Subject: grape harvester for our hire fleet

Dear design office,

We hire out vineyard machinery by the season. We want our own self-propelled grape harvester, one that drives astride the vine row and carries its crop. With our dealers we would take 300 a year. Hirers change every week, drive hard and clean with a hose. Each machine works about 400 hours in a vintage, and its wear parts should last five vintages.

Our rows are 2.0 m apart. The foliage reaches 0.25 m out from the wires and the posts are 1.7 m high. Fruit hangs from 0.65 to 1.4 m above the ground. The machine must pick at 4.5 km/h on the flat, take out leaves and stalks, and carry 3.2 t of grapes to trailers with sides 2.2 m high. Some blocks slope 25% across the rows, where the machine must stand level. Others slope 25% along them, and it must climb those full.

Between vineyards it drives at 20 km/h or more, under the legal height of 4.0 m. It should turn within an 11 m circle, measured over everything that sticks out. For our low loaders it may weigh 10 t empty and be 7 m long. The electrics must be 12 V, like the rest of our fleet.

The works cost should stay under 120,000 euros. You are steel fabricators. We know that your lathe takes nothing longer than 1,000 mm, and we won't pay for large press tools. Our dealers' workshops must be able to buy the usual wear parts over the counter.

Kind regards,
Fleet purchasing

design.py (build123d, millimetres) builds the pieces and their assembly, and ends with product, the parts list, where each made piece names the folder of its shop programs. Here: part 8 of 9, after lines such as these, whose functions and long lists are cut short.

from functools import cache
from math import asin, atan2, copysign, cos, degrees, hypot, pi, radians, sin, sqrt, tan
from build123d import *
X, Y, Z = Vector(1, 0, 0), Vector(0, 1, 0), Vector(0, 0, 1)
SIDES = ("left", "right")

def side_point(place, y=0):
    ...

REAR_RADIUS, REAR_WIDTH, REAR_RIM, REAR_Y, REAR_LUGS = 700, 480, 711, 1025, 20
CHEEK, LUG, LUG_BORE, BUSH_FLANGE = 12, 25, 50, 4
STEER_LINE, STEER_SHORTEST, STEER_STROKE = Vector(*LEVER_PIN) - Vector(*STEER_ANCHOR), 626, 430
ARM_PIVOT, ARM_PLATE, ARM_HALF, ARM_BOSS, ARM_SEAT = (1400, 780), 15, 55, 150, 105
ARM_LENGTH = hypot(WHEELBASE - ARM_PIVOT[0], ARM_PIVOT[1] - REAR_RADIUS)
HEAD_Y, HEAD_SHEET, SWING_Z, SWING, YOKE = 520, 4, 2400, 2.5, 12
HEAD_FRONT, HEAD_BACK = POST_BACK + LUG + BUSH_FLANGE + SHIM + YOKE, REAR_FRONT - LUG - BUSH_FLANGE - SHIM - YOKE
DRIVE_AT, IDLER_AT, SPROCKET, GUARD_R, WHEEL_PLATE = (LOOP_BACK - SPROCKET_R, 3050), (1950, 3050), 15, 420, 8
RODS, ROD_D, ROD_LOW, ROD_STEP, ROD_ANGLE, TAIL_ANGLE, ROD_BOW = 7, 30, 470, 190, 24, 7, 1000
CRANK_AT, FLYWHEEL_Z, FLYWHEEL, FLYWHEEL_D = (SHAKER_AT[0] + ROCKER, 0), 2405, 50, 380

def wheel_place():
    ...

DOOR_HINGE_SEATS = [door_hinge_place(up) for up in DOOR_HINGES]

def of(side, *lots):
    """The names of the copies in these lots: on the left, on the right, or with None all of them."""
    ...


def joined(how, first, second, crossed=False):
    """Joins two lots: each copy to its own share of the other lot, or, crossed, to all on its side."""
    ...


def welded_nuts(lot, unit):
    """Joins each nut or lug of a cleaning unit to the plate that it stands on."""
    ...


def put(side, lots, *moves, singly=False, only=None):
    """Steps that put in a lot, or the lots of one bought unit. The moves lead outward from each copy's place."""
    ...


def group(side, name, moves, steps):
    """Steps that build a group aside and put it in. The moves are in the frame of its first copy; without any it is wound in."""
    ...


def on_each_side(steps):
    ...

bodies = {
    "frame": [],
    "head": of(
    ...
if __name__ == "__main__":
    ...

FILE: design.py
    for side in SIDES:
        bodies[f"{side} steering"] = of(
            side, "Steering sleeve", "Leg bush", "Bolt M10x30, leg bush", "Steering lever", "Bolt M10x60, lever", "Leg cylinder rod", "Banjo eye", "Banjo bolt", "Lever boss", "Lever pin",
            "Steering dowel, leg bush", "Steering dowel, lever", "Leg wiper", "Grease nipple, sleeve",
            "Pin washer, lever pin", "Lock nut M24, lever pin",
        )
        bodies[f"{side} leg"] = of(
            side, "Knuckle top", "Leg", "Knuckle plate", "Knuckle gusset", "Leg key", "Leg cylinder barrel", "Bolt M20x70, leg barrel", "Front motor", "Bolt M16x50, front motor",
        )
        bodies[f"{side} front wheel"] = of(side, "Front hub", "Front rim", "Front tyre", "Bolt M20x45, front wheels")
        bodies[f"{side} steering barrel"] = of(side, "Steering cylinder barrel")
        bodies[f"{side} steering rod"] = of(side, "Steering cylinder rod")
        bodies[f"{side} rear arm"] = of(
            side, "Outer arm plate", "Arm band", "Inner arm plate", "Arm boss", "Arm bush", "Grease nipple", "Rear motor", "Bolt M20x45, rear motor", "Ram pin", "Pin washer, ram pin",
            "Lock nut M24, ram pin",
        )
        bodies[f"{side} rear wheel"] = of(side, "Rear hub", "Rear rim", "Rear tyre", "Bolt M20x45, rear wheels")
        bodies[f"{side} arm barrel"] = of(side, "Arm cylinder barrel")
        bodies[f"{side} arm rod"] = of(side, "Arm cylinder rod")
        bodies[f"{side} tipping barrel"] = of(side, "Tipping cylinder barrel")
        bodies[f"{side} tipping rod"] = of(side, "Tipping cylinder rod")
        bodies[f"{side} shaker"] = of(
            side, "Shaker shaft", "Shaker plate", "Rod holder", "Adapter bearing ring", "Adapter sleeve", "Adapter nut", "Rocker key", "Rocker", "Bolt M16x150", "Lock nut M16",
            "Bow rod", "Bolt M10x12, rods", "Rocker pin", "Foot journal", "Bearing ring, shaker foot", "Insert screw, shaker foot",
        )
        bodies[f"{side} con rod"] = of(side, "Con rod", "Rod bearing")
        bodies[f"{side} gap"] = of(side, "Gap actuator rod", "Bolt M12x25, carriages", "Rod link", "Link sleeve", "Link washer", "Bolt M10x35, links", "Link pin", "Washer M8", "Lock nut M8")
        bodies[f"{side} lower fan"] = of(side, "Fan motor shaft, lower fan", "Fan hub, lower fan", "Low fan disc", "Low fan blade", "Cross pin 50, lower fan")
        bodies[f"{side} hopper"] = of(
            side, "Hopper floor", "Inner wall", "Hopper wall", "Hopper back", "Rim rail", "Wall rib", "Inner hinge plate", "Tipping boss", "Tipping stub", "Tipping cheek", "Hopper foot",
            "Outer hinge plate", "Bolt M10x30, hinge plates", "Lock nut M10, hinge plates", "Tie bar, belt", "Inner belt side", "Outer belt side", "Weld nut M10, belt unit",
            "Weld nut M10, portals", "Bearing housing, belt drive", "Bolt M10x30, belt drive bearing", "Bearing housing, belt idler", "Bolt M10x35, belt idler bearing",
            "Orbital motor, belt", "Bolt M10x30, belt motor", "Cleaning belt", "Tie bar, destemmer", "Inner destemmer side", "Outer destemmer side", "Weld nut M10, destemmer",
            "Destemmer cover", "Bearing housing, mesh drive", "Bolt M10x30, mesh drive bearing", "Orbital motor, mesh drive", "Bolt M10x30, mesh drive motor",
            "Bearing housing, first rotor", "Bolt M10x30, first rotor bearing", "Orbital motor, first rotor", "Bolt M10x30, first rotor motor", "Bearing housing, second rotor",
            "Bolt M10x30, second rotor bearing", "Orbital motor, second rotor", "Bolt M10x30, second rotor motor", "Bearing housing, mesh idler", "Bolt M10x35, mesh idler bearing",
            "Destemmer mesh", "Destemmer guard", "Screw M8x10, guards", "Bolt M10x20, tie bars", "Fan floor", "Fan scroll", "Fan roof", "Outer duct side", "Duct floor", "Duct roof",
            "Inner duct side", "Duct band", "Fan hood", "Fan portal", "Duct post", "Duct stay", "Fan skirt", "Screw M8x12, fan skirts", "Bolt M10x25, portals", "Bolt M10x12, duct stays",
            "Fan lid", "Fan motor, upper fan", "Bolt M10x20, upper fan motor", "Fan cap", "Screw M8x10, fan caps", "Bolt M8x12, fan lids", "Short pin, hopper hinge",
            "Pin washer, hopper hinge", "Lock nut M24, hopper hinge", "Tipping eye pin", "Pin washer, tipping eye pin", "Lock nut M24, tipping eye pin", "Pivot shim, hopper hinge",
            "Grease nipple, hopper hinge", "Hinge pin", "Pin washer, hinge pin", "Lock nut M24, hinge pin", "Grease nipple, hinge pin",
            "Sight glass", "Screw M6x16, sight glasses", "Lock nut M6, sight glasses", "Tipping beam", "Apron", "Funnel", "Inner fan portal", "Flange nut, belt idler", "Jack lug, belt", "Bolt M10x80, belt jacks", "Lock nut M10, belt jacks",
            "Flange nut, mesh idler", "Jack lug, mesh", "Bolt M10x80, mesh jacks", "Lock nut M10, mesh jacks",
        )
        bodies[f"{side} belt drive"] = of(
            side, "Belt drive shaft, belt drive", "Belt roller, belt drive", "Roller disc, belt drive", "Bearing ring, belt drive", "Insert screw, belt drive", "Orbital motor shaft, belt", "Cross pin 40, belt",
        )
        bodies[f"{side} belt idler"] = of(side, "Belt idler shaft, belt idler", "Belt roller, belt idler", "Roller disc, belt idler", "Bearing ring, belt idler", "Insert screw, belt idler")
        bodies[f"{side} first rotor"] = of(
            side, "Rotor shaft, first rotor", "Finger star, first rotor", "Bearing ring, first rotor", "Insert screw, first rotor", "Orbital motor shaft, first rotor", "Cross pin 40, first rotor",
        )
        bodies[f"{side} second rotor"] = of(
            side, "Rotor shaft, second rotor", "Finger star, second rotor", "Bearing ring, second rotor", "Insert screw, second rotor", "Orbital motor shaft, second rotor", "Cross pin 40, second rotor",
        )
        bodies[f"{side} mesh drive"] = of(
            side, "Rotor shaft, mesh drive", "Mesh roller, mesh drive", "Roller disc, mesh drive", "Bearing ring, mesh drive", "Insert screw, mesh drive", "Orbital motor shaft, mesh drive",
            "Cross pin 40, mesh drive",
        )
        bodies[f"{side} mesh idler"] = of(side, "Mesh idler shaft, mesh idler", "Mesh roller, mesh idler", "Roller disc, mesh idler", "Bearing ring, mesh idler", "Insert screw, mesh idler")
        bodies[f"{side} upper fan"] = of(side, "Fan motor shaft, upper fan", "Fan hub, upper fan", "Fan disc", "Fan blade", "Fan ring", "Cross pin 50, upper fan")
    bodies["left gap"] += of(None, "Left gap post", "Carriage foot, left", "Gap carriage, left", "Gap bush, left")
    bodies["right gap"] += of(None, "Right gap post", "Carriage foot, right", "Gap carriage, right", "Gap bush, right")
    bodies["crank"] += ["Rod bearing ring-1", "Rod bearing ring-3", "Pin cap-2", of(None, "Bolt M12x25, rod pins")[1]]
    bodies["right shaker"] += ["Rod bearing ring-4", "Pin cap-3", of(None, "Bolt M12x25, rod pins")[2]]
    bodies["left shaker"] += ["Rod bearing ring-2", "Pin cap-1", of(None, "Bolt M12x25, rod pins")[0]]

    joins = [
        *joined("weld", "Front post", "Front arch"),
        *joined("weld", "Side beam", "Front post"),
        *joined("weld", "Rear post", "Side beam"),
        *joined("weld", "Rear arch", "Rear post"),
        *joined("weld", "Arch brace", "Rear post"),
        *joined("weld", "Arch brace", "Rear arch"),
        *joined("weld", "Horn", "Rear post"),
        *joined("weld", "Hinge beam", "Horn"),
        *joined("weld", "Hinge lug", "Hinge beam"),
        *joined("weld", "Hinge lug, fork", "Hinge beam"),
        ["Swing lug-1", "Front arch-1", "weld"],
        ["Swing lug-2", "Rear arch-1", "weld"],
        *joined("weld", "Hanger", "Side beam"),
        *joined("weld", "Hanger", "Front post"),
        *joined("weld", "Front hanger web", "Hanger"),
        *joined("weld", "Rear hanger web", "Hanger"),
        *joined("weld", "Rear hanger web", "Side beam"),
        *joined("weld", "Inner tipping lug", "Side beam"),
        *joined("weld", "Outer tipping lug", "Side beam"),
        *joined("weld", "Lower outrigger", "Front post"),
        *joined("weld", "Outrigger web", "Front post"),
        *joined("weld", "Outrigger web", "Lower outrigger"),
        *joined("weld", "Upper outrigger", "Front post"),
        *joined("weld", "Upper outrigger", "Outrigger web"),
        *joined("weld", "Leg guide", "Lower outrigger"),
        *joined("weld", "Leg guide", "Upper outrigger"),
        *joined("weld", "Deck bearer", "Front post"),
        *joined("weld", "Anchor leg", "Deck bearer"),
        *joined("weld", "Anchor cheek", "Anchor leg"),
        *joined("weld", "Anchor cheek", "Front post"),
        *joined("weld", "Cradle tube", "Upper outrigger"),
        *joined("weld", "Cradle rail", "Cradle tube"),
        *joined("weld", "Cradle rail", "Deck bearer"),
        ["Nose bracket-1", "Cradle tube-1", "weld"], ["Nose bracket-2", "Cradle tube-3", "weld"],
        *joined("weld", "Tie down eye", "Nose bracket"),
        *joined("weld", "Tie down eye", "Lashing arm"),
        *joined("weld", "Lashing arm", "Lower outrigger"),
        *joined("weld", "Lashing arm", "Leg guide"),
        ["Tank bearer-1", "Hanger-2", "weld"], ["Tank bearer-2", "Hanger-2", "weld"], ["Tank bearer-3", "Hanger-4", "weld"], ["Tank bearer-4", "Hanger-4", "weld"],
        *joined("weld", "Tank tray", "Tank bearer"),
        *joined("weld", "Tray rail", "Tank tray"),
        *([rail, of(side, "Tank bearer")[1], "weld"] for side in SIDES for rail in of(side, "Tray rail")),
        *joined("weld", "Lever boss", "Steering lever"),
        *joined("weld", "Catalyst post", "Engine bed"),
        *joined("weld", "Catalyst arm", "Catalyst post"),
        *joined("clamp", "Exhaust clamp", "Engine"),
        *joined("clamp", "Exhaust clamp", "Catalyst"),
        ["Tank stop-1", "Tank tray-2", "weld"], ["Tank stop-2", "Tank tray-2", "weld"],
        ["Ladder stringer-1", "Deck bearer-1", "weld"],
        *([a, b, "weld"] for a in of(None, "Ladder tread") for b in of(None, "Ladder stringer")),
        *joined("weld", "Platform", "Ladder stringer"),
        ["Platform-1", "Front post-1", "weld"],
        *joined("weld", "Handrail", "Platform"),
        *joined("press", "Guide bush", "Leg guide"),
        *joined("press", "Lug bush, hoppers", "Hinge lug"),
        *joined("press", "Lug bush, fork", "Hinge lug, fork"),
        *joined("press", "Lug bush, head", "Swing lug"),
        *joined("glue", "Leg wiper", "Leg bush"),
        *joined("weld", "Leg", "Knuckle top"),
        *joined("weld", "Knuckle plate", "Knuckle top"),
        *joined("weld", "Knuckle gusset", "Knuckle top"),
        *joined("weld", "Knuckle gusset", "Knuckle plate"),
        *joined("press", "Leg key", "Leg"),
        *joined("press", "Steering dowel, leg bush", "Steering sleeve"),
        *joined("press", "Steering dowel, lever", "Steering sleeve"),
        *joined("weld", "Arm band", "Outer arm plate"),
        *joined("weld", "Inner arm plate", "Arm band"),
        *joined("weld", "Arm boss", "Outer arm plate"),
        *joined("weld", "Arm boss", "Inner arm plate"),
        *joined("press", "Arm bush", "Arm boss"),
        *joined("weld", "Fuel filler", "Fuel tank"),
        *joined("weld", "Fuel suction fitting", "Fuel tank"),
        *joined("weld", "Oil filler", "Oil tank"),
        *joined("weld", "Oil suction fitting", "Oil tank"),
        *joined("weld", "Lower deck", "Right head side"),
        *joined("weld", "Lower deck", "Left head side"),
        *joined("weld", "Upper deck", "Right head side"),
        *joined("weld", "Upper deck", "Left head side"),
        *joined("weld", "Motor deck", "Right head side"),
        *joined("weld", "Motor deck", "Left head side"),
        *joined("weld", "Gap plate", "Right head side"),
        *joined("weld", "Gap plate", "Left head side"),
        ["Guide rail-2", "Right head side-1", "weld"],
        ["Guide rail-1", "Left head side-1", "weld"],
        *joined("weld", "Inner chain guide", "Guide rail"),
        *joined("weld", "Guide shelf", "Outer chain guide"),
        *([a, *of(side, "Head side"), "weld"] for side in SIDES for a in of(side, "Guide shelf")),
        *([a, *of(side, "Head side"), "weld"] for side in SIDES for a in of(side, "Foot plate")),
        *([a, *of(side, "Head side"), "weld"] for side in SIDES for a in of(side, "Riser stay")),
        *([a, *of(side, "Head side"), "weld"] for side in SIDES for a in of(side, "Head rib")),
        *joined("weld", "Foot plate", "Guide rail"),
        *joined("weld", "Head rib", "Skid"),
        *([a, *of(side, "Riser"), "weld"] for side in SIDES for a in of(side, "Riser stay")),
        *([*of(side, "Riser"), "Chute cheek-2", "weld"] for side in SIDES),
        ["Knee rail-2", "Right head side-1", "weld"],
        ["Knee rail-1", "Left head side-1", "weld"],
        *joined("weld", "Knee chain guide", "Knee rail"),
        *joined("weld", "Yoke", "Right head side"),
        *joined("weld", "Yoke", "Left head side"),
        *([a, b, "weld"] for a in of(None, "Head rail") for b in of(None, "Yoke")),
        *([a, "Right head side-1", "weld"] for a in of("right", "Head rail")),
        *([a, "Left head side-1", "weld"] for a in of("left", "Head rail")),
        *([a, "Right head side-1", "weld"] for a in of("right", "Head post")),
        *([a, "Left head side-1", "weld"] for a in of("left", "Head post")),
        ["Skid-2", "Right head side-1", "weld"],
        ["Skid-1", "Left head side-1", "weld"],
        ["Idler plate-2", "Right head side-1", "weld"],
        ["Idler plate-1", "Left head side-1", "weld"],
        ["Drive plate-2", "Right head side-1", "weld"],
        ["Drive plate-1", "Left head side-1", "weld"],
        *joined("weld", "Chute", "Chute cheek"),
        ["Low fan scroll-2", "Right head side-1", "weld"],
        ["Low fan scroll-1", "Left head side-1", "weld"],
        *joined("weld", "Fan stud", "Low fan scroll"),
        ["Upper entry cap-1", "Yoke-1", "weld"], ["Upper entry cap-2", "Yoke-1", "weld"],
        ["Left entry guide-1", "Upper entry cap-1", "weld"],
        ["Left entry guide-1", "Lower entry cap-1", "weld"],
        ["Left nose-1", "Lower entry cap-1", "weld"],
        ["Right entry guide-1", "Upper entry cap-2", "weld"],
        ["Right entry guide-1", "Lower entry cap-2", "weld"],
        ["Right nose-1", "Lower entry cap-2", "weld"],
        *joined("weld", "Carriage foot, left", "Left gap post"),
        *joined("weld", "Gap carriage, left", "Carriage foot, left"),
        *joined("press", "Gap bush, left", "Gap carriage, left"),
        *joined("weld", "Carriage foot, right", "Right gap post"),
        *joined("weld", "Gap carriage, right", "Carriage foot, right"),
        *joined("press", "Gap bush, right", "Gap carriage, right"),
        ["Head grommet-2", "Right head side-1", "press"],
        ["Head grommet-1", "Left head side-1", "press"],
        *joined("weld", "Sprocket hub, drive", "Sprocket, drive"),
        *joined("press", "Hub key, drive", "Drive shaft"),
        *joined("weld", "Sprocket hub, idler", "Sprocket, idler"),
        *joined("press", "Hub key, idler", "Idler shaft"),
        *joined("weld", "Jack lug, loop", "Idler plate"),
        *joined("weld", "Loop guard", "Drive plate"),
        *joined("weld", "Idler guard", "Idler plate"),
        ["Top rail-1", "Head rail-2", "weld"], ["Top rail-2", "Head rail-4", "weld"],
        *([a, b, "weld"] for a in of(None, "Rail tie") for b in of(None, "Top rail")),
        ["Cowl-1", "Yoke-1", "weld"],
        ["Cowl-1", "Chute cheek-1", "weld"],
        *joined("weld", "Shaker plate", "Shaker shaft"),
        *joined("weld", "Rod holder", "Shaker plate"),
        *joined("clamp", "Adapter sleeve", "Shaker shaft"),
        *joined("press", "Adapter bearing ring", "Adapter sleeve"),
        *joined("press", "Rocker key", "Shaker shaft"),
        *joined("clamp", "Rocker", "Shaker shaft"),
        *joined("press", "Foot journal", "Shaker shaft"),
        *joined("press", "Shaker bearing ring, crank", "Crankshaft"),
        *joined("press", "Flywheel key", "Crankshaft"),
        *joined("press", "Flywheel", "Crankshaft"),
        *joined("press", "Crank pin", "Crank disc"),
        *joined("press", "Rocker pin", "Rocker"),
        *joined("press", "Rod bearing", "Con rod"),
        *([f"Rod bearing ring-{k + 1}", pin, "press"] for k, pin in enumerate(("Crank pin-1", "Rocker pin-1", "Crank pin-1", "Rocker pin-2"))),
        *([a, "Left chain-1", "clamp"] for a in of("left", "Basket")),
        *([a, "Right chain-1", "clamp"] for a in of("right", "Basket")),
        *joined("weld", "Low fan disc", "Fan hub, lower fan"),
        *joined("weld", "Low fan blade", "Low fan disc"),
        *joined("press", "Cross pin 50, lower fan", "Fan hub, lower fan"),
        *joined("press", "Cross pin 50, lower fan", "Fan motor shaft, lower fan"),
        *joined("weld", "Left inner wall", "Left hopper floor"),
        *joined("weld", "Right inner wall", "Right hopper floor"),
        ["Hopper wall-1", "Left hopper floor-1", "weld"],
        ["Hopper wall-2", "Right hopper floor-1", "weld"],
        *joined("weld", "Hopper back", "Hopper wall"),
        ["Hopper back-1", "Left hopper floor-1", "weld"],
        ["Hopper back-2", "Right hopper floor-1", "weld"],
        ["Hopper back-1", "Left inner wall-1", "weld"],
        ["Hopper back-2", "Right inner wall-1", "weld"],
        *joined("weld", "Rim rail", "Hopper wall"),
        *joined("weld", "Wall rib", "Hopper wall"),
        ["Inner hinge plate-1", "Left inner wall-1", "weld"],
        ["Inner hinge plate-2", "Right inner wall-1", "weld"],
        *joined("weld", "Tipping boss", "Inner hinge plate"),
        *joined("weld", "Tipping stub", "Inner hinge plate"),
        *joined("weld", "Tipping cheek", "Tipping stub"),
        *joined("weld", "Tipping beam", "Inner hinge plate"),
        *joined("weld", "Tipping beam", "Hopper wall"),
        *joined("weld", "Hopper foot", "Hopper wall"),

        ["Hopper foot-1", "Left inner wall-1", "weld"],
        ["Hopper foot-2", "Right inner wall-1", "weld"],
        *joined("weld", "Inner belt side", "Tie bar, belt"),
        *joined("weld", "Outer belt side", "Tie bar, belt"),
        *joined("weld", "Apron", "Inner belt side"),
        *joined("weld", "Funnel", "Outer belt side"),
        *welded_nuts("Jack lug, belt", "belt"),
        *welded_nuts("Jack lug, mesh", "destemmer"),
        *welded_nuts("Weld nut M10, belt unit", "belt"),
        *welded_nuts("Weld nut M10, portals", "belt"),
        *joined("weld", "Roller disc, belt drive", "Belt drive shaft, belt drive"),
        *joined("weld", "Roller disc, belt drive", "Belt roller, belt drive"),
        *joined("weld", "Roller disc, belt idler", "Belt idler shaft, belt idler"),
        *joined("weld", "Roller disc, belt idler", "Belt roller, belt idler"),
        *joined("press", "Cross pin 40, belt", "Belt drive shaft, belt drive"),
        *joined("press", "Cross pin 40, belt", "Orbital motor shaft, belt"),
        *joined("weld", "Inner destemmer side", "Tie bar, destemmer"),
        *joined("weld", "Outer destemmer side", "Tie bar, destemmer"),
        *welded_nuts("Weld nut M10, destemmer", "destemmer"),
        *joined("weld", "Finger star, first rotor", "Rotor shaft, first rotor"),
        *joined("weld", "Finger star, second rotor", "Rotor shaft, second rotor"),
        *joined("weld", "Destemmer cover", "Inner destemmer side"),
        *joined("weld", "Destemmer cover", "Outer destemmer side"),
        *joined("weld", "Roller disc, mesh drive", "Rotor shaft, mesh drive"),
        *joined("weld", "Roller disc, mesh drive", "Mesh roller, mesh drive"),
        *joined("weld", "Roller disc, mesh idler", "Mesh idler shaft, mesh idler"),
        *joined("weld", "Roller disc, mesh idler", "Mesh roller, mesh idler"),
        *joined("press", "Cross pin 40, mesh drive", "Rotor shaft, mesh drive"),
        *joined("press", "Cross pin 40, mesh drive", "Orbital motor shaft, mesh drive"),
        *joined("press", "Cross pin 40, first rotor", "Rotor shaft, first rotor"),
        *joined("press", "Cross pin 40, first rotor", "Orbital motor shaft, first rotor"),
        *joined("press", "Cross pin 40, second rotor", "Rotor shaft, second rotor"),
        *joined("press", "Cross pin 40, second rotor", "Orbital motor shaft, second rotor"),
        *joined("weld", "Fan scroll", "Fan floor"),
        *joined("weld", "Fan roof", "Fan scroll"),
        *joined("weld", "Outer duct side", "Fan floor"),
        *joined("weld", "Outer duct side", "Fan roof"),
        *joined("weld", "Duct floor", "Outer duct side"),
        *joined("weld", "Duct roof", "Outer duct side"),
        *joined("weld", "Inner duct side", "Duct floor"),
        *joined("weld", "Inner duct side", "Duct roof"),
        *joined("weld", "Duct band", "Outer duct side"),
        *joined("weld", "Fan hood", "Fan floor"),
        *joined("weld", "Fan portal", "Fan floor"),
        *joined("weld", "Inner fan portal", "Fan floor"),
        *joined("weld", "Duct post", "Duct floor"),
        *joined("weld", "Duct stay", "Duct floor"),
        *joined("weld", "Fan disc", "Fan hub, upper fan"),
        *joined("weld", "Fan blade", "Fan disc"),
        *joined("weld", "Fan blade", "Fan ring"),
        *joined("press", "Cross pin 50, upper fan", "Fan hub, upper fan"),
        *joined("press", "Cross pin 50, upper fan", "Fan motor shaft, upper fan"),
        *joined("weld", "Left front pillar", "Cab floor"),
        *joined("weld", "Left front pillar", "Roof plate"),
        *joined("weld", "Left door pillar", "Cab floor"),
        *joined("weld", "Left door pillar", "Roof plate"),
        *joined("weld", "Left rear pillar", "Cab floor"),
        *joined("weld", "Left rear pillar", "Roof plate"),
        *joined("weld", "Right front pillar", "Cab floor"),
        *joined("weld", "Right front pillar", "Roof plate"),
        *joined("weld", "Right rear pillar", "Cab floor"),
        *joined("weld", "Right rear pillar", "Roof plate"),
        *joined("weld", "Left mirror arm", "Left front pillar"),
        *joined("weld", "Hinge pin half", "Left front pillar"),
        *joined("weld", "Cab step", "Cab floor"),
        ["Grab rail-1", "Left door pillar-1", "weld"], ["Grab rail-2", "Left rear pillar-1", "weld"],
        *joined("weld", "Hinge eye half", "Door frame"),
        *joined("press", "Floor grommet", "Cab floor"),
        *(["Screen bead-1", f"{piece}-1", "glue"] for piece in ("Windscreen", "Cab floor", "Roof plate", "Left front pillar", "Right front pillar")),
        *(["Window bead-1", f"{piece}-1", "glue"] for piece in ("Rear window", "Cab floor", "Roof plate", "Left rear pillar", "Right rear pillar")),
        *joined("glue", "Side window", "Right front pillar"),
        *joined("glue", "Side window", "Right rear pillar"),
        *joined("glue", "Quarter window", "Left door pillar"),
        *joined("glue", "Quarter window", "Left rear pillar"),
        *joined("glue", "Door glass", "Door frame"),
        *joined("glue", "Roof cap", "Roof tray"),
        *joined("crimp", "Rivet nut", "Hood side"),
        *joined("glue", "Hood top", "Hood side"),
        *joined("weld", "Right mirror arm", "Mirror foot"),
        *joined("glue", "Grille", "Hood nose"),
        *joined("glue", "Hood vent", "Hood nose"),
        *joined("weld", "Stack shield", "Exhaust shield"),
        ["Wide mirror-1", "Left mirror arm-1", "clamp"],
        ["Wide mirror-2", "Right mirror arm-1", "clamp"],
        ["Mirror-1", "Left mirror arm-1", "clamp"],
        ["Mirror-2", "Right mirror arm-1", "clamp"],
    ]

    def head_side(side):
        inward = Y * (700 if side == "left" else -700)
        return group(side, "head side", [Y * 300], [
            *put(side, "Head side", Z * 100),
            *put(side, "Guide rail", X * 2600),
            *put(side, "Inner chain guide", inward),
            *put(side, "Guide shelf", X * 600),
            *put(side, "Outer chain guide", Z * 10, inward),
            *put(side, "Foot plate", X * -700),
            *put(side, "Knee rail", Y * -600),
            *put(side, "Knee chain guide", Y * -600),
            *put(side, "Riser stay", inward),
        ])

    order = [
        *put(None, "Front arch", Z * 100),
        *put(None, "Front post", Z * 300),
        *put(None, "Side beam", Y * 200),
        *put(None, "Rear post", Z * 300),
        *put(None, "Rear arch", Z * 200),
        *put(None, "Arch brace", Z * -900),
        *put(None, "Horn", Y * 200),
        *put(None, "Hinge beam", Z * 200),
        *put(None, "Hinge lug", X * 300),
        *put(None, "Hinge lug, fork", X * 300),
        *put(None, "Swing lug", Z * 700),
        *put(None, "Hanger", Z * -1100),
        *put(None, "Front hanger web", Z * -1100),
        *put(None, "Rear hanger web", Z * -1100),
        *put(None, "Inner tipping lug", Z * 1200),
        *put(None, "Outer tipping lug", Z * 1300),
        *put(None, "Lower outrigger", X * -900),
        *put(None, "Outrigger web", X * -900),
        *put(None, "Upper outrigger", Y * 1000),
        *put(None, "Leg guide", Z * 1600),
        *put(None, "Deck bearer", X * 800),
        *put(None, "Anchor leg", Z * 1100),
        *put(None, "Anchor cheek", Y * 700),
        *put(None, "Lashing arm", X * 700),
        *put(None, "Cradle tube", X * 1000),
        *put(None, "Cradle rail", Z * 1200),
        *put(None, "Nose bracket", X * -300),
        *put(None, "Tie down eye", Y * 1000),
        *put(None, "Tank bearer", Z * -200),
        *put(None, "Tank tray", Z * 2100),
        *put(None, "Tray rail", Z * -300),
        *put(None, "Tank stop", Y * 600),
        *put(None, "Ladder stringer", Y * -300),
        *put(None, "Ladder tread", Y * -300),
        *put(None, "Platform", Y * -800),
        *put(None, "Handrail", Y * -700),
        *put(None, "Guide bush", Z * -1300),
        *put(None, "Grease nipple, leg guide", Z * 700),
        *put(None, "Lug bush, hoppers", Z * -(LUG + 1), Y * 2200),
        *put(None, "Lug bush, fork", Z * -30, Y * 2200),
        *put(None, "Lug bush, head", Z * -30, Y * 1900),
        *put(None, "Hopper rest", Z * 1300),
        *put(None, "Swing buffer", Z * 30, Y * 1400),
        *on_each_side(lambda side: group(side, "steering sleeve", [Z * -1300], [
            *put(side, "Steering sleeve", Z * 100),
            *put(side, "Leg bush", Z * -400),
            *put(side, "Bolt M10x30, leg bush", Z * 100),
            *put(side, "Steering dowel, leg bush", Z * -100),
            *put(side, "Leg wiper", Z * -100),
            *put(side, "Grease nipple, sleeve", Z * 100),
        ])),
        *on_each_side(lambda side: group(side, "steering lever", [Z * (1200 if side == "right" else -1200)], [
            *put(side, "Steering lever", Z * 100),
            *put(side, "Lever boss", Z * -100),
        ])),
        *put(None, "Bolt M10x60, lever", Z * 1200),
        *put(None, "Steering dowel, lever", Z * 1200),
        *on_each_side(lambda side: group(side, "leg", [Z * -1400], [
            *put(side, "Knuckle top", Z * 100),
            *put(side, "Leg", Z * 100),
            *put(side, "Knuckle plate", Y * 100),
            *put(side, "Knuckle gusset", X * 300),
            *put(side, "Leg key", X * 200),
            *put(side, ["Leg cylinder barrel", "Leg cylinder rod"], Z * 1000),
            *put(side, "Bolt M20x70, leg barrel", Z * 500),
            *put(side, ["Front motor", "Front hub"], Z * 200),
            *put(side, "Bolt M16x50, front motor", Z * 300),
        ])),
        *put(None, "Banjo eye", Z * 1200),
        *put(None, "Banjo bolt", Z * 1200),
        *on_each_side(lambda side: put(side, ["Steering cylinder barrel", "Steering cylinder rod"], Vector(0, -STEER_LINE.Y, -STEER_LINE.X).normalized() * 1500)),
        *put(None, "Lever pin", Z * -1200),
        *on_each_side(lambda side: put(side, "Pin washer, lever pin", Z * 55, Y * 170, Z * -1300)),
        *put(None, "Lock nut M24, lever pin", Z * 130, Y * 2400),
        *put(None, "Anchor pin", Z * -1300),
        *put(None, "Pin washer, anchor pin", Z * 1300),
        *put(None, "Lock nut M24, anchor pin", Z * 1300),
        *on_each_side(lambda side: group(side, "rear arm", [Z * -700], [
            *put(side, "Outer arm plate", Z * 100),
            *put(side, "Arm band", Y * -100),
            *put(side, "Inner arm plate", Y * -100),
            *put(side, "Arm boss", Z * 200),
            *put(side, "Arm bush", Z * -100),
            *put(side, "Grease nipple", Z * 100),
            *put(side, ["Rear motor", "Rear hub"], Z * 200),
            *put(side, "Bolt M20x45, rear motor", Z * 200),
        ])),
        *put(None, "Arm pin", Z * -220, Y * 2200),
        *put(None, "Arm washer", Z * 800),
        *put(None, "Lock nut M24, arm pin", Z * 800),
        *on_each_side(lambda side: put(side, ["Arm cylinder barrel", "Arm cylinder rod"], Z * -15, Vector(0, 1675.95, 1987.76))),
        *put(None, "Hanger pin", Z * -220, Y * 1600),
        *put(None, "Pin washer, hanger pin", Z * 800),
        *put(None, "Lock nut M24, hanger pin", Z * 800),
        *put(None, "Ram pin", Z * -900),
        *put(None, "Pin washer, ram pin", Z * 45, Y * 2000),
        *put(None, "Lock nut M24, ram pin", Z * 45, Y * 2000),
        *put(None, "Inclinometer", Z * 700),
        *put(None, "Ground sensor", Z * 800),
        *put(None, "Speed radar", Z * 800),
        *group(None, "fuel tank", [Z * 220, X * 3700], [
            *put(None, "Fuel tank", Z * 100),
            *put(None, "Fuel filler", Z * 100),
            *put(None, "Fuel suction fitting", Z * 500),
        ]),
        *group(None, "oil tank", [Y * 700], [
            *put(None, "Oil tank", Z * 100),
            *put(None, "Oil filler", Z * 100),
            *put(None, "Oil suction fitting", Z * 500),
        ]),
        *put(None, "Tank strap", X * -225, Y * 2900, only=[0]),
        *put(None, "Tank strap", X * 80, Z * 2300, only=[1, 2]),
        *put(None, "Bolt M10x16, straps", Z * 25, Y * -400, only=[0]),
        *put(None, "Bolt M10x16, straps", Z * 60, X * 130, Z * -400, only=range(1, 6)),
        *put(None, "Battery", Y * 700),
        *put(None, "Urea tank", Y * 700),
        *put(None, "Bolt M8x16, trays", Z * 400),
        *put(None, "Isolator", Z * 1200),
        *put(None, "Bolt M16x30, mounts", Z * 315, X * 170, Y * 2700),
        *group(None, "engine bed", [Y * 1000], [
            *put(None, "Engine bed", Z * 100),
            *put(None, "Catalyst post", X * 100),
            *put(None, "Catalyst arm", Z * 100),
        ]),
        *put(None, "Bolt M16x30, engine bed", Z * 1100),
        *group(None, "power pack", [Y * 900], [
            *put(None, "Engine", Z * 100),
            *put(None, "Pump stack", Z * 100),
            *put(None, "Bolt M16x45, pumps", Z * 500),
            *put(None, "Air cleaner", X * 600),
            *put(None, "Bolt M12x25, air cleaner", Z * 600),
        ]),
        *put(None, "Bolt M12x20, engine", Z * 1100),
        *put(None, "Cooler pack", X * -500),
        *put(None, "Bolt M12x16, cooler", Z * 1100),
        *put(None, "Carrier valves", Z * 700),
        *put(None, "Bolt M10x20, carrier valves", Z * 700),
        *group(None, "carrier controller", [Z * 700], [
            *put(None, "Controller housing, carrier", Z * 100),
            *put(None, "Board spacer, carrier", Z * 100),
            *put(None, "Valve board, carrier", Z * 100),
            *put(None, "Screw M4x12, carrier board", Z * 100),
            *put(None, "Cable gland, carrier", Z * 100),
            *put(None, "Lid seal, carrier", Z * 100),
            *put(None, "Controller lid, carrier", Z * 100),
            *put(None, "Screw M4x12, carrier lid", Z * 100),
        ]),
        *put(None, "Bolt M6x16, carrier controller", Z * 700),
        *put(None, ["Tipping cylinder barrel", "Tipping cylinder rod"], Vector(0, 872.98, 963.28)),
        *put(None, "Tipping foot pin", Z * -220, Y * 1700),
        *put(None, "Pin washer, tipping foot pin", Z * 800),
        *put(None, "Lock nut M24, tipping foot pin", Z * 800),
        *group(None, "head", [Z * 3200], [
            *head_side("right"),
            *put(None, "Lower deck", Y * -300),
            *put(None, "Upper deck", Y * -1100),
            *put(None, "Motor deck", Y * -1200),
            *put(None, "Gap plate", X * 800),
            *head_side("left"),
            *put(None, "Chute cheek", Z * 800),
            *put(None, "Chute", Z * 800),
            *put(None, "Left riser", X * 1200),
            *put(None, "Right riser", X * 1200),
            *put(None, "Yoke", Z * 1100),
            *put(None, "Head rail", Z * -2300),
            *put(None, "Head post", Z * -100),
            *put(None, "Skid", Z * -200),
            *put(None, "Head rib", Y * 400),
            *put(None, "Idler plate", Z * 700),
            *put(None, "Jack lug, loop", Z * 300),
            *put(None, "Drive plate", Z * 700),
            *put(None, "Low fan scroll", Z * -1300),
            *put(None, "Fan stud", Z * 300),
            *put(None, "Upper entry cap", X * -200),
            *put(None, "Lower entry cap", X * -200),
            *put(None, "Left entry guide", X * -100),
            *put(None, "Left nose", X * -100),
            *put(None, "Right entry guide", X * -100),
            *put(None, "Right nose", X * -100),
            *group(None, "left gap post", [Z * -550, X * 3100], [
                *put(None, "Left gap post", Z * 100),
                *put(None, "Carriage foot, left", Z * 100),
                *put(None, "Gap carriage, left", Z * 100),
                *put(None, "Gap bush, left", Z * -200),
            ]),
            *group(None, "right gap post", [Z * -550, X * 3100], [
                *put(None, "Right gap post", Z * 100),
                *put(None, "Carriage foot, right", Z * 100),
                *put(None, "Gap carriage, right", Z * 100),
                *put(None, "Gap bush, right", Z * -200),
            ]),
            *put(None, "Head grommet", Z * 300),
            *put(None, "Gap bar", Z * 1300),
            *put(None, "End washer, gap bars", Z * 300),
            *put(None, "Bolt M20x45, gap bars", Z * 300),
            *on_each_side(lambda side: group(side, "drive sprocket", [Vector(-150, 60, 0), Z * -450, Y * -900], [
                *put(side, "Sprocket, drive", Z * 100),
                *put(side, "Sprocket hub, drive", Z * 200),
            ])),
            *group(None, "drive shaft", [Z * 1400], [
                *put(None, "Drive shaft", Z * 100),
                *put(None, "Hub key, drive", X * 100),
            ]),
            *on_each_side(lambda side: group(side, "idler sprocket", [Y * -800], [
                *put(side, "Sprocket, idler", Z * 100),
                *put(side, "Sprocket hub, idler", Z * 200),
            ])),
            *group(None, "idler shaft", [Z * 1400], [
                *put(None, "Idler shaft", Z * 100),
                *put(None, "Hub key, idler", X * 100),
            ]),
            *put(None, "Loop guard", Z * 600),
            *put(None, "Idler guard", Z * 400),
            *put(None, "Top rail", Z * 1300),
            *put(None, "Rail tie", Z * 100),
            *put(None, "Cowl", Z * 30, X * -1600),
            *put(None, ["Bearing housing, loop drive", "Bearing ring, loop drive"], Z * 300),
            *put(None, "Bolt M10x20, loop drive bearing", Z * 300),
            *put(None, "Insert screw, loop drive", Z * 12, X * 300),
            *put(None, ["Bearing housing, loop idler", "Bearing ring, loop idler"], Z * 300),
            *put(None, "Flange nut, loop idler", Y * 70, X * -1200),
            *put(None, "Bolt M10x35, loop idler bearing", Z * 300),
            *put(None, "Insert screw, loop idler", Z * 12, X * 300),
            *put(None, "Lock nut M10, loop jacks", Y * 300),
            *put(None, "Bolt M10x80, loop jacks", Z * 95, Y * -300),
            *put(None, ["Loop motor, loop", "Loop motor shaft, loop"], Z * 300),
            *put(None, "Bolt M10x20, loop motor", Z * 300),
            *put(None, "Set screw M10x16, drive", Z * 25, Y * -440, X * 3000),
            *put(None, "Set screw M10x16, idler", Z * 1100),
            *on_each_side(lambda side: group(side, "shaker", [Z * 90, X * -150, Y * -200, X * -70, Z * -2400], [
                *put(side, "Shaker shaft", Z * 100),
                *put(side, "Shaker plate", Y * 100),
                *put(side, "Rod holder", Z * 200),
                *(step for deck in (0, 1) for lots in ("Adapter sleeve", ["Adapter bearing housing", "Adapter bearing ring"], "Adapter nut") for step in put(side, lots, Z * 500, only=[deck])),
                *put(side, "Foot journal", Z * -100),
                *put(side, ["Bearing housing, shaker foot", "Bearing ring, shaker foot"], Z * -100),
                *put(side, "Insert screw, shaker foot", Z * 300),
            ])),
            *put(None, "Bolt M16x35, shaker bearings", Z * 100, X * -700, only=[0]),
            *put(None, "Bolt M16x35, shaker bearings", Z * 100, X * -600, only=[1, 2]),
            *put(None, "Bolt M16x35, shaker bearings", Z * 100, X * -700, only=[3]),
            *put(None, "Bolt M16x35, shaker bearings", Z * 300, X * 2300, only=[4]),
            *put(None, "Bolt M16x35, shaker bearings", Z * 300, X * 2400, only=[5]),
            *put(None, "Bolt M16x35, shaker bearings", Z * 1400, only=[6]),
            *put(None, "Bolt M16x35, shaker bearings", Z * 220, X * -700, only=[7]),
            *put(None, "Bolt M16x35, shaker bearings", Z * 100, X * -700, only=[8]),
            *put(None, "Bolt M16x35, shaker bearings", Z * 100, X * -600, only=[9, 10]),
            *put(None, "Bolt M16x35, shaker bearings", Z * 100, X * -700, only=[11]),
            *put(None, "Bolt M16x35, shaker bearings", Z * 220, X * -700, only=[12]),
            *put(None, "Bolt M16x35, shaker bearings", Z * 1400, only=[13]),
            *put(None, "Bolt M16x35, shaker bearings", Z * 300, X * 2400, only=[14]),
            *put(None, "Bolt M16x35, shaker bearings", Z * 300, X * 2300, only=[15]),
            *on_each_side(lambda side: put(side, "Bolt M10x25, shaker foot", Z * 30, Y * -200, Z * -600)),
            *put(None, "Rocker key", X * 15, Z * 1300),
            *put(None, ["Shaker bearing housing, crank", "Shaker bearing ring, crank"], X * 620, Z * -2400),
            *put(None, "Bolt M16x35, crank bearings", Z * 65, X * 620, Z * -2400),
            *group(None, "crankshaft", [Z * 360, X * 2400], [
                *put(None, "Crankshaft", Z * 100),
                *put(None, "Flywheel key", X * 100),
                *put(None, "Flywheel", Z * 100),
            ]),
            *put(None, ["Shaker motor", "Shaker motor shaft"], Z * 2400),
            *put(None, "Bolt M12x25, shaker motor", Z * 2300),
            *put(None, "Set screw M10x16, crank", Z * 640, Y * -2200),
            *group(None, "crank disc", [Z * 140, X * 2400], [
                *put(None, "Crank disc", Z * 100),
                *put(None, "Crank pin", Z * 100),
            ]),
            *put(None, "Bolt M12x50", Z * 200, X * 2200),
            *on_each_side(lambda side: group(side, "rocker", [Z * 80, Y * 20, X * -800], [
                *put(side, "Rocker", Z * 100),
                *put(side, "Rocker pin", Z * 100),
            ])),
            *on_each_side(lambda side: put(side, "Bolt M16x150", Z * 155, Y * 80, Z * -260, Y * 1200)),
            *on_each_side(lambda side: put(side, "Lock nut M16", Z * 30, Y * -1300)),
            *group("left", "con rod", [Z * 60, Y * -170, X * 900], [
                *put("left", "Con rod", Z * 100),
                *put("left", ["Rod bearing", "Rod bearing ring"], Z * 100),
            ]),
            *put(None, "Crank spacer", Z * 60, X * -1200),
            *group("right", "con rod", [Z * 60, Y * -170, X * 900], [
                *put("right", "Con rod", Z * 100),
                *put("right", ["Rod bearing", "Rod bearing ring"], Z * 100),
            ]),
            *put(None, "Pin cap", Z * 60, X * -1200),
            *put(None, "Bolt M12x25, rod pins", Z * 30, X * 800),
            *on_each_side(lambda side: put(side, ["Gap actuator", "Gap actuator rod"], X * -150, Y * 2300)),
            *put(None, "Bolt M10x20, actuators", Z * 22, Y * 1600),
            *put(None, "Bolt M12x25, carriages", Z * 600),
            *put("left", "Bow rod", Vector(109.6, 48.8, 0), X * 40, Z * 2000),
            *put("right", "Bow rod", Vector(109.6, -48.8, 0), X * 40, Z * -2000),
            *put(None, "Bolt M10x12, rods", Z * 25, Y * 190, X * 2000, only=range(RODS)),
            *put(None, "Bolt M10x12, rods", Z * 25, Y * 190, X * -2000, only=range(RODS, 2 * RODS)),
            *on_each_side(lambda side: put(side, "Rod link", Z * 260, X * -165, Y * 3300)),
            *on_each_side(lambda side: put(side, "Link sleeve", Z * 70, X * -40, Y * -1600)),
            *on_each_side(lambda side: put(side, "Link washer", Z * 45, X * -40, Y * -1600)),
            *on_each_side(lambda side: put(side, "Bolt M10x35, links", Z * 45, X * -40, Y * -1600)),
            *on_each_side(lambda side: put(side, "Link pin", Z * 85, X * 70, Z * -1800)),
            *on_each_side(lambda side: put(side, "Washer M8", Z * 25, X * 70, Z * 1600)),
            *on_each_side(lambda side: put(side, "Lock nut M8", Z * 25, X * 70, Z * 1600)),
            *put(None, "Curtain", Y * -22, Z * -1600),
            *put(None, "Screw M6x16, curtains", Z * 200),
            *on_each_side(lambda side: put(side, "Lock nut M6, curtains", Z * 15, Y * -1400)),
            *on_each_side(lambda side: group(side, "basket loop", [], [
                *put(side, "Chain", Z * 100),
                *put(side, "Basket", Z * -30, X * 500),
            ])),
            *put(None, "Head valves", X * -900),
            *put(None, "Bolt M10x20, head valves", Z * 900),
            *group(None, "head controller", [Z * 800], [
                *put(None, "Controller housing, head", Z * 100),
                *put(None, "Board spacer, head", Z * 100),
                *put(None, "Valve board, head", Z * 100),
                *put(None, "Screw M4x12, head board", Z * 100),
                *put(None, "Cable gland, head", Z * 100),
                *put(None, "Lid seal, head", Z * 100),
                *put(None, "Controller lid, head", Z * 100),
                *put(None, "Screw M4x12, head lid", Z * 100),
            ]),
            *put(None, "Bolt M6x16, head controller", Z * 900),
        ]),
        *put(None, "Pivot shim, head swing", X * -1600),
        *put(None, "Short pin, head swing", Z * -85, Y * 2300),
        *put(None, "Pin washer, head swing", Z * 45, X * -1600),
        *put(None, "Lock nut M24, head swing", Z * 45, X * -1600),
        *put(None, "Grease nipple, head swing", Z * 45, X * -1600),
        *on_each_side(lambda side: group(side, "lower fan", [Z * -15, Y * 1000], [
            *put(side, "Low fan cover", Z * 100),
            *put(side, ["Fan motor, lower fan", "Fan motor shaft, lower fan"], Z * 100),
            *put(side, "Bolt M10x20, lower fan motor", Z * 200),
            *group(side, "lower fan impeller", [Z * 100], [
                *put(side, "Fan hub, lower fan", Z * 100),
                *put(side, "Low fan disc", Z * 100),
                *put(side, "Low fan blade", Z * (100 if side == "right" else -100)),
            ]),
            *put(side, "Cross pin 50, lower fan", Z * -300),
        ])),
        *put(None, "Bolt M8x20, lower fans", Z * 1000),
        *on_each_side(lambda side: group(side, "hopper", [Z * 2700], [
            *put(side, "Hopper floor", Z * 100),
            *put(side, "Inner wall", Y * -200),
            *put(side, "Inner hinge plate", Y * -100),
            *put(side, "Tipping beam", Y * 900),
            *put(side, "Hopper wall", Y * 100),
            *put(side, "Hopper back", Vector(365.93, 596.74, 0)),
            *put(side, "Rim rail", X * 100),
            *put(side, "Wall rib", X * 100),
            *put(side, "Tipping boss", Z * -100),
            *put(side, "Tipping stub", X * -100),
            *put(side, "Tipping cheek", Y * -100),
            *put(side, "Hopper foot", X * -900),
            *put(side, "Outer hinge plate", Y * 100),
            *put(side, "Bolt M10x30, hinge plates", Z * 100),
            *put(side, "Lock nut M10, hinge plates", Z * 20, X * -800, Y * 1500),
            *put(side, "Sight glass", Y * 100),
            *put(side, "Screw M6x16, sight glasses", Z * 100),
            *put(side, "Lock nut M6, sight glasses", Z * 20, Y * 1500),
            *group(side, "belt unit", [Y * -2100], [
                *put(side, "Tie bar, belt", Z * 100),
                *put(side, "Inner belt side", Y * -100),
                *put(side, "Outer belt side", Y * 100),
                *put(side, "Weld nut M10, belt unit", Z * 15, Y * 1500),
                *put(side, "Weld nut M10, portals", Z * 15, Y * 700),
                *put(side, "Jack lug, belt", Z * 300),
                *put(side, "Apron", Z * 400),
                *put(side, "Funnel", Y * 400),
                *group(side, "belt drive", [Y * -300], [
                    *put(side, "Belt drive shaft, belt drive", Z * 100),
                    *put(side, "Belt roller, belt drive", Z * -600),
                    *put(side, "Roller disc, belt drive", Z * 700),
                ]),
                *group(side, "belt idler", [Y * 200], [
                    *put(side, "Belt idler shaft, belt idler", Z * 100),
                    *put(side, "Belt roller, belt idler", Z * 700),
                    *put(side, "Roller disc, belt idler", Z * 700),
                ]),
                *put(side, ["Bearing housing, belt drive", "Bearing ring, belt drive"], Z * 100),
                *put(side, "Bolt M10x30, belt drive bearing", Z * 100),
                *put(side, "Insert screw, belt drive", Z * 12, X * 100),
                *put(side, ["Bearing housing, belt idler", "Bearing ring, belt idler"], Z * 100),
                *put(side, "Bolt M10x35, belt idler bearing", Z * 100),
                *put(side, "Insert screw, belt idler", Z * 12, X * 100),
                *put(side, "Flange nut, belt idler", Z * 20, Y * -900),
                *put(side, "Lock nut M10, belt jacks", Y * (-1500 if side == "left" else 1500)),
                *put(side, "Bolt M10x80, belt jacks", Z * 1400),
                *put(side, ["Orbital motor, belt", "Orbital motor shaft, belt"], Z * 200),
                *put(side, "Bolt M10x30, belt motor", Z * 200),
                *put(side, "Cross pin 40, belt", Z * 400),
                {"put": of(side, "Cleaning belt"), "in_place": "wound"},
            ]),
            *group(side, "destemmer", [Y * -1200], [
                *put(side, "Tie bar, destemmer", Z * 100),
                *put(side, "Inner destemmer side", Y * -100),
                *put(side, "Outer destemmer side", Y * 300),
                *put(side, "Weld nut M10, destemmer", Z * 15, Y * -1600),
                *put(side, "Jack lug, mesh", Z * 300),
                *group(side, "first rotor", [Y * -800], [
                    *put(side, "Rotor shaft, first rotor", Z * 100),
                    *put(side, "Finger star, first rotor", Z * 500),
                ]),
                *group(side, "second rotor", [Y * -700], [
                    *put(side, "Rotor shaft, second rotor", Z * 100),
                    *put(side, "Finger star, second rotor", Z * 500),
                ]),
                *put(side, "Destemmer cover", Z * 1100),
                *group(side, "mesh drive", [Y * 300], [
                    *put(side, "Rotor shaft, mesh drive", Z * 100),
                    *put(side, "Mesh roller, mesh drive", Z * -400),
                    *put(side, "Roller disc, mesh drive", Z * 500),
                ]),
                *group(side, "mesh idler", [Y * -300], [
                    *put(side, "Mesh idler shaft, mesh idler", Z * 100),
                    *put(side, "Mesh roller, mesh idler", Z * 500),
                    *put(side, "Roller disc, mesh idler", Z * 500),
                ]),
                *put(side, ["Bearing housing, mesh drive", "Bearing ring, mesh drive"], Z * 300),
                *put(side, "Bolt M10x30, mesh drive bearing", Z * 300),
                *put(side, "Insert screw, mesh drive", Z * 12, X * 300),
                *put(side, ["Orbital motor, mesh drive", "Orbital motor shaft, mesh drive"], Z * 200),
                *put(side, "Bolt M10x30, mesh drive motor", Z * 200),
                *put(side, "Cross pin 40, mesh drive", Z * -400),
                *put(side, ["Bearing housing, first rotor", "Bearing ring, first rotor"], Z * 300),
                *put(side, "Bolt M10x30, first rotor bearing", Z * 300),
                *put(side, "Insert screw, first rotor", Z * 12, X * 300),
                *put(side, ["Orbital motor, first rotor", "Orbital motor shaft, first rotor"], Z * 300),
                *put(side, "Bolt M10x30, first rotor motor", Z * 200),
                *put(side, "Cross pin 40, first rotor", Z * -800),
                *put(side, ["Bearing housing, second rotor", "Bearing ring, second rotor"], Z * 300),
                *put(side, "Bolt M10x30, second rotor bearing", Z * 300),
                *put(side, "Insert screw, second rotor", Z * 12, X * 300),
                *put(side, ["Orbital motor, second rotor", "Orbital motor shaft, second rotor"], Z * 300),
                *put(side, "Bolt M10x30, second rotor motor", Z * 200),
                *put(side, "Cross pin 40, second rotor", Z * 220, X * 45, Z * -1400),
                *put(side, ["Bearing housing, mesh idler", "Bearing ring, mesh idler"], Z * 300),
                *put(side, "Bolt M10x35, mesh idler bearing", Z * 300),
                *put(side, "Insert screw, mesh idler", Z * 12, X * 300),
                *put(side, "Flange nut, mesh idler", Z * 20, Y * 900),
                *put(side, "Lock nut M10, mesh jacks", X * 300),
                *put(side, "Bolt M10x80, mesh jacks", Z * 95, Y * (900 if side == "left" else -900)),
                {"put": of(side, "Destemmer mesh"), "in_place": "wound"},
                *put(side, "Destemmer guard", Z * 300),
                *put(side, "Screw M8x10, guards", Z * 300),
            ]),
            *put(side, "Bolt M10x20, tie bars", Z * 200),
            *group(side, "upper fan", [Z * (-1200 if side == "left" else 1900)], [
                *put(side, "Fan floor", Z * -100),
                *put(side, "Fan scroll", Y * 800),
                *put(side, "Fan roof", Y * 800),
                *put(side, "Outer duct side", Y * 100),
                *put(side, "Duct floor", Y * -800),
                *put(side, "Duct roof", Y * -800),
                *put(side, "Inner duct side", Y * -600),
                *put(side, "Duct band", Y * 100),
                *put(side, "Fan hood", Y * -700),
                *put(side, "Fan portal", X * -1200),
                *put(side, "Inner fan portal", X * -1200),
                *put(side, "Duct post", Z * -1200),
                *put(side, "Duct stay", Z * -1600),
                *put(side, "Fan skirt", Y * 100),
                *put(side, "Screw M8x12, fan skirts", Z * 100),
            ]),
            *put(side, "Bolt M10x25, portals", Z * 300),
            *put(side, "Bolt M10x12, duct stays", Z * 100),
            *group(side, "fan rotor", [Z * 1700], [
                *put(side, "Fan lid", Z * 100),
                *put(side, ["Fan motor, upper fan", "Fan motor shaft, upper fan"], Z * 300),
                *put(side, "Bolt M10x20, upper fan motor", Z * 300),
                *group(side, "upper fan impeller", [Z * 400], [
                    *put(side, "Fan hub, upper fan", Z * -100),
                    *put(side, "Fan disc", Z * -300),
                    *put(side, "Fan blade", X * 400),
                    *put(side, "Fan ring", Z * 100),
                ]),
                *put(side, "Cross pin 50, upper fan", Z * -500),
                *put(side, "Fan cap", Z * 400),
                *put(side, "Screw M8x10, fan caps", Z * 400),
            ]),
            *put(side, "Bolt M8x12, fan lids", Z * 1300),
        ])),
        *put(None, "Pivot shim, hopper hinge", X * 1800),
        *put(None, "Short pin, hopper hinge", Z * -85, Y * -5500),
        *put(None, "Pin washer, hopper hinge", Z * 45, X * 1800),
        *put(None, "Lock nut M24, hopper hinge", Z * 45, X * 1800),
        *put(None, "Grease nipple, hopper hinge", Z * 45, X * 1800),
        *put(None, "Hinge pin", Z * -130, Y * -5500),
        *put(None, "Pin washer, hinge pin", Z * 45, X * 1800),
        *put(None, "Lock nut M24, hinge pin", Z * 45, X * 1800),
        *put(None, "Grease nipple, hinge pin", Z * 45, X * 1800),
        *put(None, "Tipping eye pin", Z * -170, X * 2500),
        *on_each_side(lambda side: put(side, "Pin washer, tipping eye pin", Z * 45, Vector(140, 128, 0), Z * 505, X * -750, Y * -200, Z * 300)),
        *on_each_side(lambda side: put(side, "Lock nut M24, tipping eye pin", Z * 45, Vector(140, 128, 0), Z * 505, X * -750, Y * -200, Z * 300)),
        *group(None, "cab frame", [X * -1400], [
            *put(None, "Cab floor", Z * 100),
            *put(None, "Left front pillar", Z * -100),
            *put(None, "Left door pillar", Vector(14.96, 0.6, 199.44)),
            *put(None, "Left rear pillar", Vector(6.68, -199.89, 0)),
            *put(None, "Right front pillar", Vector(24.2, -4.17, -96.94)),
            *put(None, "Right rear pillar", Vector(6.49, -199.89, 0)),
            *put(None, "Roof plate", Z * 100),
            *put(None, "Left mirror arm", Y * -100),
            *put(None, "Cab step", Y * -300),
            *put(None, "Grab rail", X * 200),
            *put(None, "Door frame", Z * 500),
            *put(None, ["Hinge pin half", "Hinge eye half"], X * 400),
        ]),
        *put(None, "Bolt M16x30, cab", Z * 45, X * -1600),
        *put(None, "Seat", X * -1600),
        *put(None, ["Steering column", "Steering wheel"], X * -1000),
        *put(None, "Armrest console", X * -1300),
        *put("left", "Bolt M10x16, cab fittings", Z * 30, X * -1500),
        *put("right", "Bolt M10x16, cab fittings", Z * 550, Y * 1200, Z * 3000),
        *put(None, "Floor grommet", Z * -100),
        *put(None, "Door glass", Z * 400),
        *put(None, "Door handle", Z * 400),
        *put(None, "Bolt M6x16, door handle", Z * 100, Vector(0, -2991.58, 224.57)),
        *put(None, "Roof liner", Z * -30, X * -1600),
        *put(None, "Panel screw, liner", Z * 20, X * 1500),
        *put(None, "Windscreen", X * -600),
        {"put": ["Screen bead-1"], "in_place": "poured"},
        *put(None, "Rear window", X * 20, Y * -1600),
        {"put": ["Window bead-1"], "in_place": "poured"},
        *put(None, "Side window", X * -1700),
        *put(None, "Quarter window", Z * 500),
        *group(None, "roof tray", [Z * 8, Y * -1700], [
            *put(None, "Roof tray", Z * 100),
            *put(None, "Work lamp", Vector(0, 45.4, 89.1)),
            *put(None, "Wiper", Z * 300),
            *put(None, "Panel screw, roof lamps", Z * 400),
        ]),
        *put(None, "Panel screw, roof", Z * 2000),
        *group(None, "roof cap", [Y * -1700], [
            *put(None, "Roof cap", Z * 100),
            *put(None, "Beacon", Z * 200),
            *put(None, "Roof dome", Z * 200),
            *put(None, "Panel screw, beacon", Z * 200),
        ]),
        *put(None, "Exhaust clamp", Z * 2700),
        *put(None, "Heat shield", Z * 2700),
        *put(None, "Catalyst", Z * 2700),
        *put(None, "Bolt M8x20, catalyst", Z * 2700),
        *group(None, "exhaust shield", [Z * 2500], [
            *put(None, "Exhaust shield", Z * 100),
            *put(None, "Stack shield", Z * 100),
        ]),
        *put(None, "Screw M8x12, shield", Z * 2300),
        *group(None, "hood side", [Y * 1000], [
            *put(None, "Hood side", Z * 100),
            *put(None, "Rivet nut", Z * 100),
            *put(None, "Side screen", Y * 100),
            *put(None, "Panel screw, hatch", Z * 100),
            *put(None, "Hood top", Z * 200),
            *group(None, "mirror bracket", [Y * 100], [
                *put(None, "Mirror foot", Z * 100),
                *put(None, "Right mirror arm", Z * 100),
            ]),
            *put(None, "Panel screw, mirror", Z * 800),
        ]),
        *group(None, "hood nose", [X * -1100], [
            *put(None, "Hood nose", Z * 100),
            *put(None, "Grille", X * -400),
            *put(None, "Hood vent", Z * 100),
            *put(None, "Headlamp, hood nose", Z * 100),
            *put(None, "Panel screw, hood nose lamp", Z * 600),
        ]),
        *group(None, "skirt nose", [X * -900], [
            *put(None, "Skirt nose", Z * 100),
            *put(None, "Headlamp, skirt nose", Z * 100),
            *put(None, "Panel screw, skirt nose lamp", Z * 400),
        ]),
        *put(None, "Skirt side", Z * -1800),
        *put(None, "Panel screw, panels", Z * 600),
        *on_each_side(lambda side: put(side, "Valance", Z * -1800)),
        *put(None, "Bolt M8x16, valances", Z * 1800),
        *put(None, "Warning board", X * -600),
        *put(None, "Screw M8x10, boards", Z * 600),
        *put(None, "Wide mirror", Z * 2900),
        *put(None, "Mirror", Z * 2700),
        *put(None, "Tail lamp", Z * 1400),
        *put(None, "Rear camera", Z * 1400),
        *put(None, ["Front rim", "Front tyre"], Z * 1000),
        *put(None, "Bolt M20x45, front wheels", Z * 800),
        *put(None, ["Rear rim", "Rear tyre"], Z * 1000),
        *put(None, "Bolt M20x45, rear wheels", Z * 800),
    ]

    def hinge(name, on, moves, origin, axis, **words):
        return {"name": name, "type": "hinge", "on": on, "moves": moves, "at": Vector(origin), "axis": axis, **words}

    def spindle(name, on, seat, **words):
        """An endless hinge about a seat's own z; the body has the joint's name."""
        return hinge(name, on, name, seat.position, Plane(seat).z_dir, **words)

    def slide(name, on, moves, origin, axis, ends, **words):
        return {"name": name, "type": "slide", "on": on, "moves": moves, "at": Vector(origin), "axis": Vector(axis).normalized(), "range": ends, **words}

    def drive(joint, side, lots, rated, peak, speed, brake=False):
        return {"joint": joint, "by": of(side, *lots), "rated": rated, "peak": peak, "speed": speed, "brake": brake}

    def arm_swing(lift):
        """The turn of a rear arm that raises the frame by so much."""
        drop = ARM_PIVOT[1] - REAR_RADIUS
        return degrees(asin((drop + lift) / ARM_LENGTH) - asin(drop / ARM_LENGTH))

    def motor(kind, use):
        return f"{kind}, {use}", f"{kind} shaft, {use}"

    joints = [
        hinge("head swing", "frame", "head", (HEAD_FRONT, 0, SWING_Z), X, range=[-SWING, SWING], holds_by="load"),
        hinge("crank", "head", "crank", (*CRANK_AT, FLYWHEEL_Z), Z),
        hinge("loop drive", "head", "loop drive", side_point(DRIVE_AT), Y),
        hinge("loop idler", "head", "loop idler", side_point(IDLER_AT), Y),
        hinge("door", "frame", "door", DOOR_HINGE_SEATS[0].position, -Plane(DOOR_HINGE_SEATS[0]).z_dir, range=[0, 90], holds_by="hand"),
        spindle("steering wheel", "frame", wheel_place(), holds_by="hand"),
    ]
    drives = [
        drive("crank", None, ("Shaker motor", "Shaker motor shaft"), 450, 700, 3600),
        drive("loop drive", None, motor("Loop motor", "loop"), 800, 1000, 330),
    ]
    loops, springs = [], []
    couples = [{"follows": "loop idler", "drive": "loop drive", "between": of(side, "Sprocket, idler", "Sprocket, drive"), "belt": of(side, "Chain")[0]} for side in SIDES]
    stops = [{"joint": "door", "at": 90, "between": ["Hinge eye half-1", "Hinge pin half-1"]}]
    stops += [{"joint": "head swing", "at": -SWING, "between": ["Left head side-1", "Swing buffer-1"]}, {"joint": "head swing", "at": SWING, "between": ["Right head side-1", "Swing buffer-2"]}]
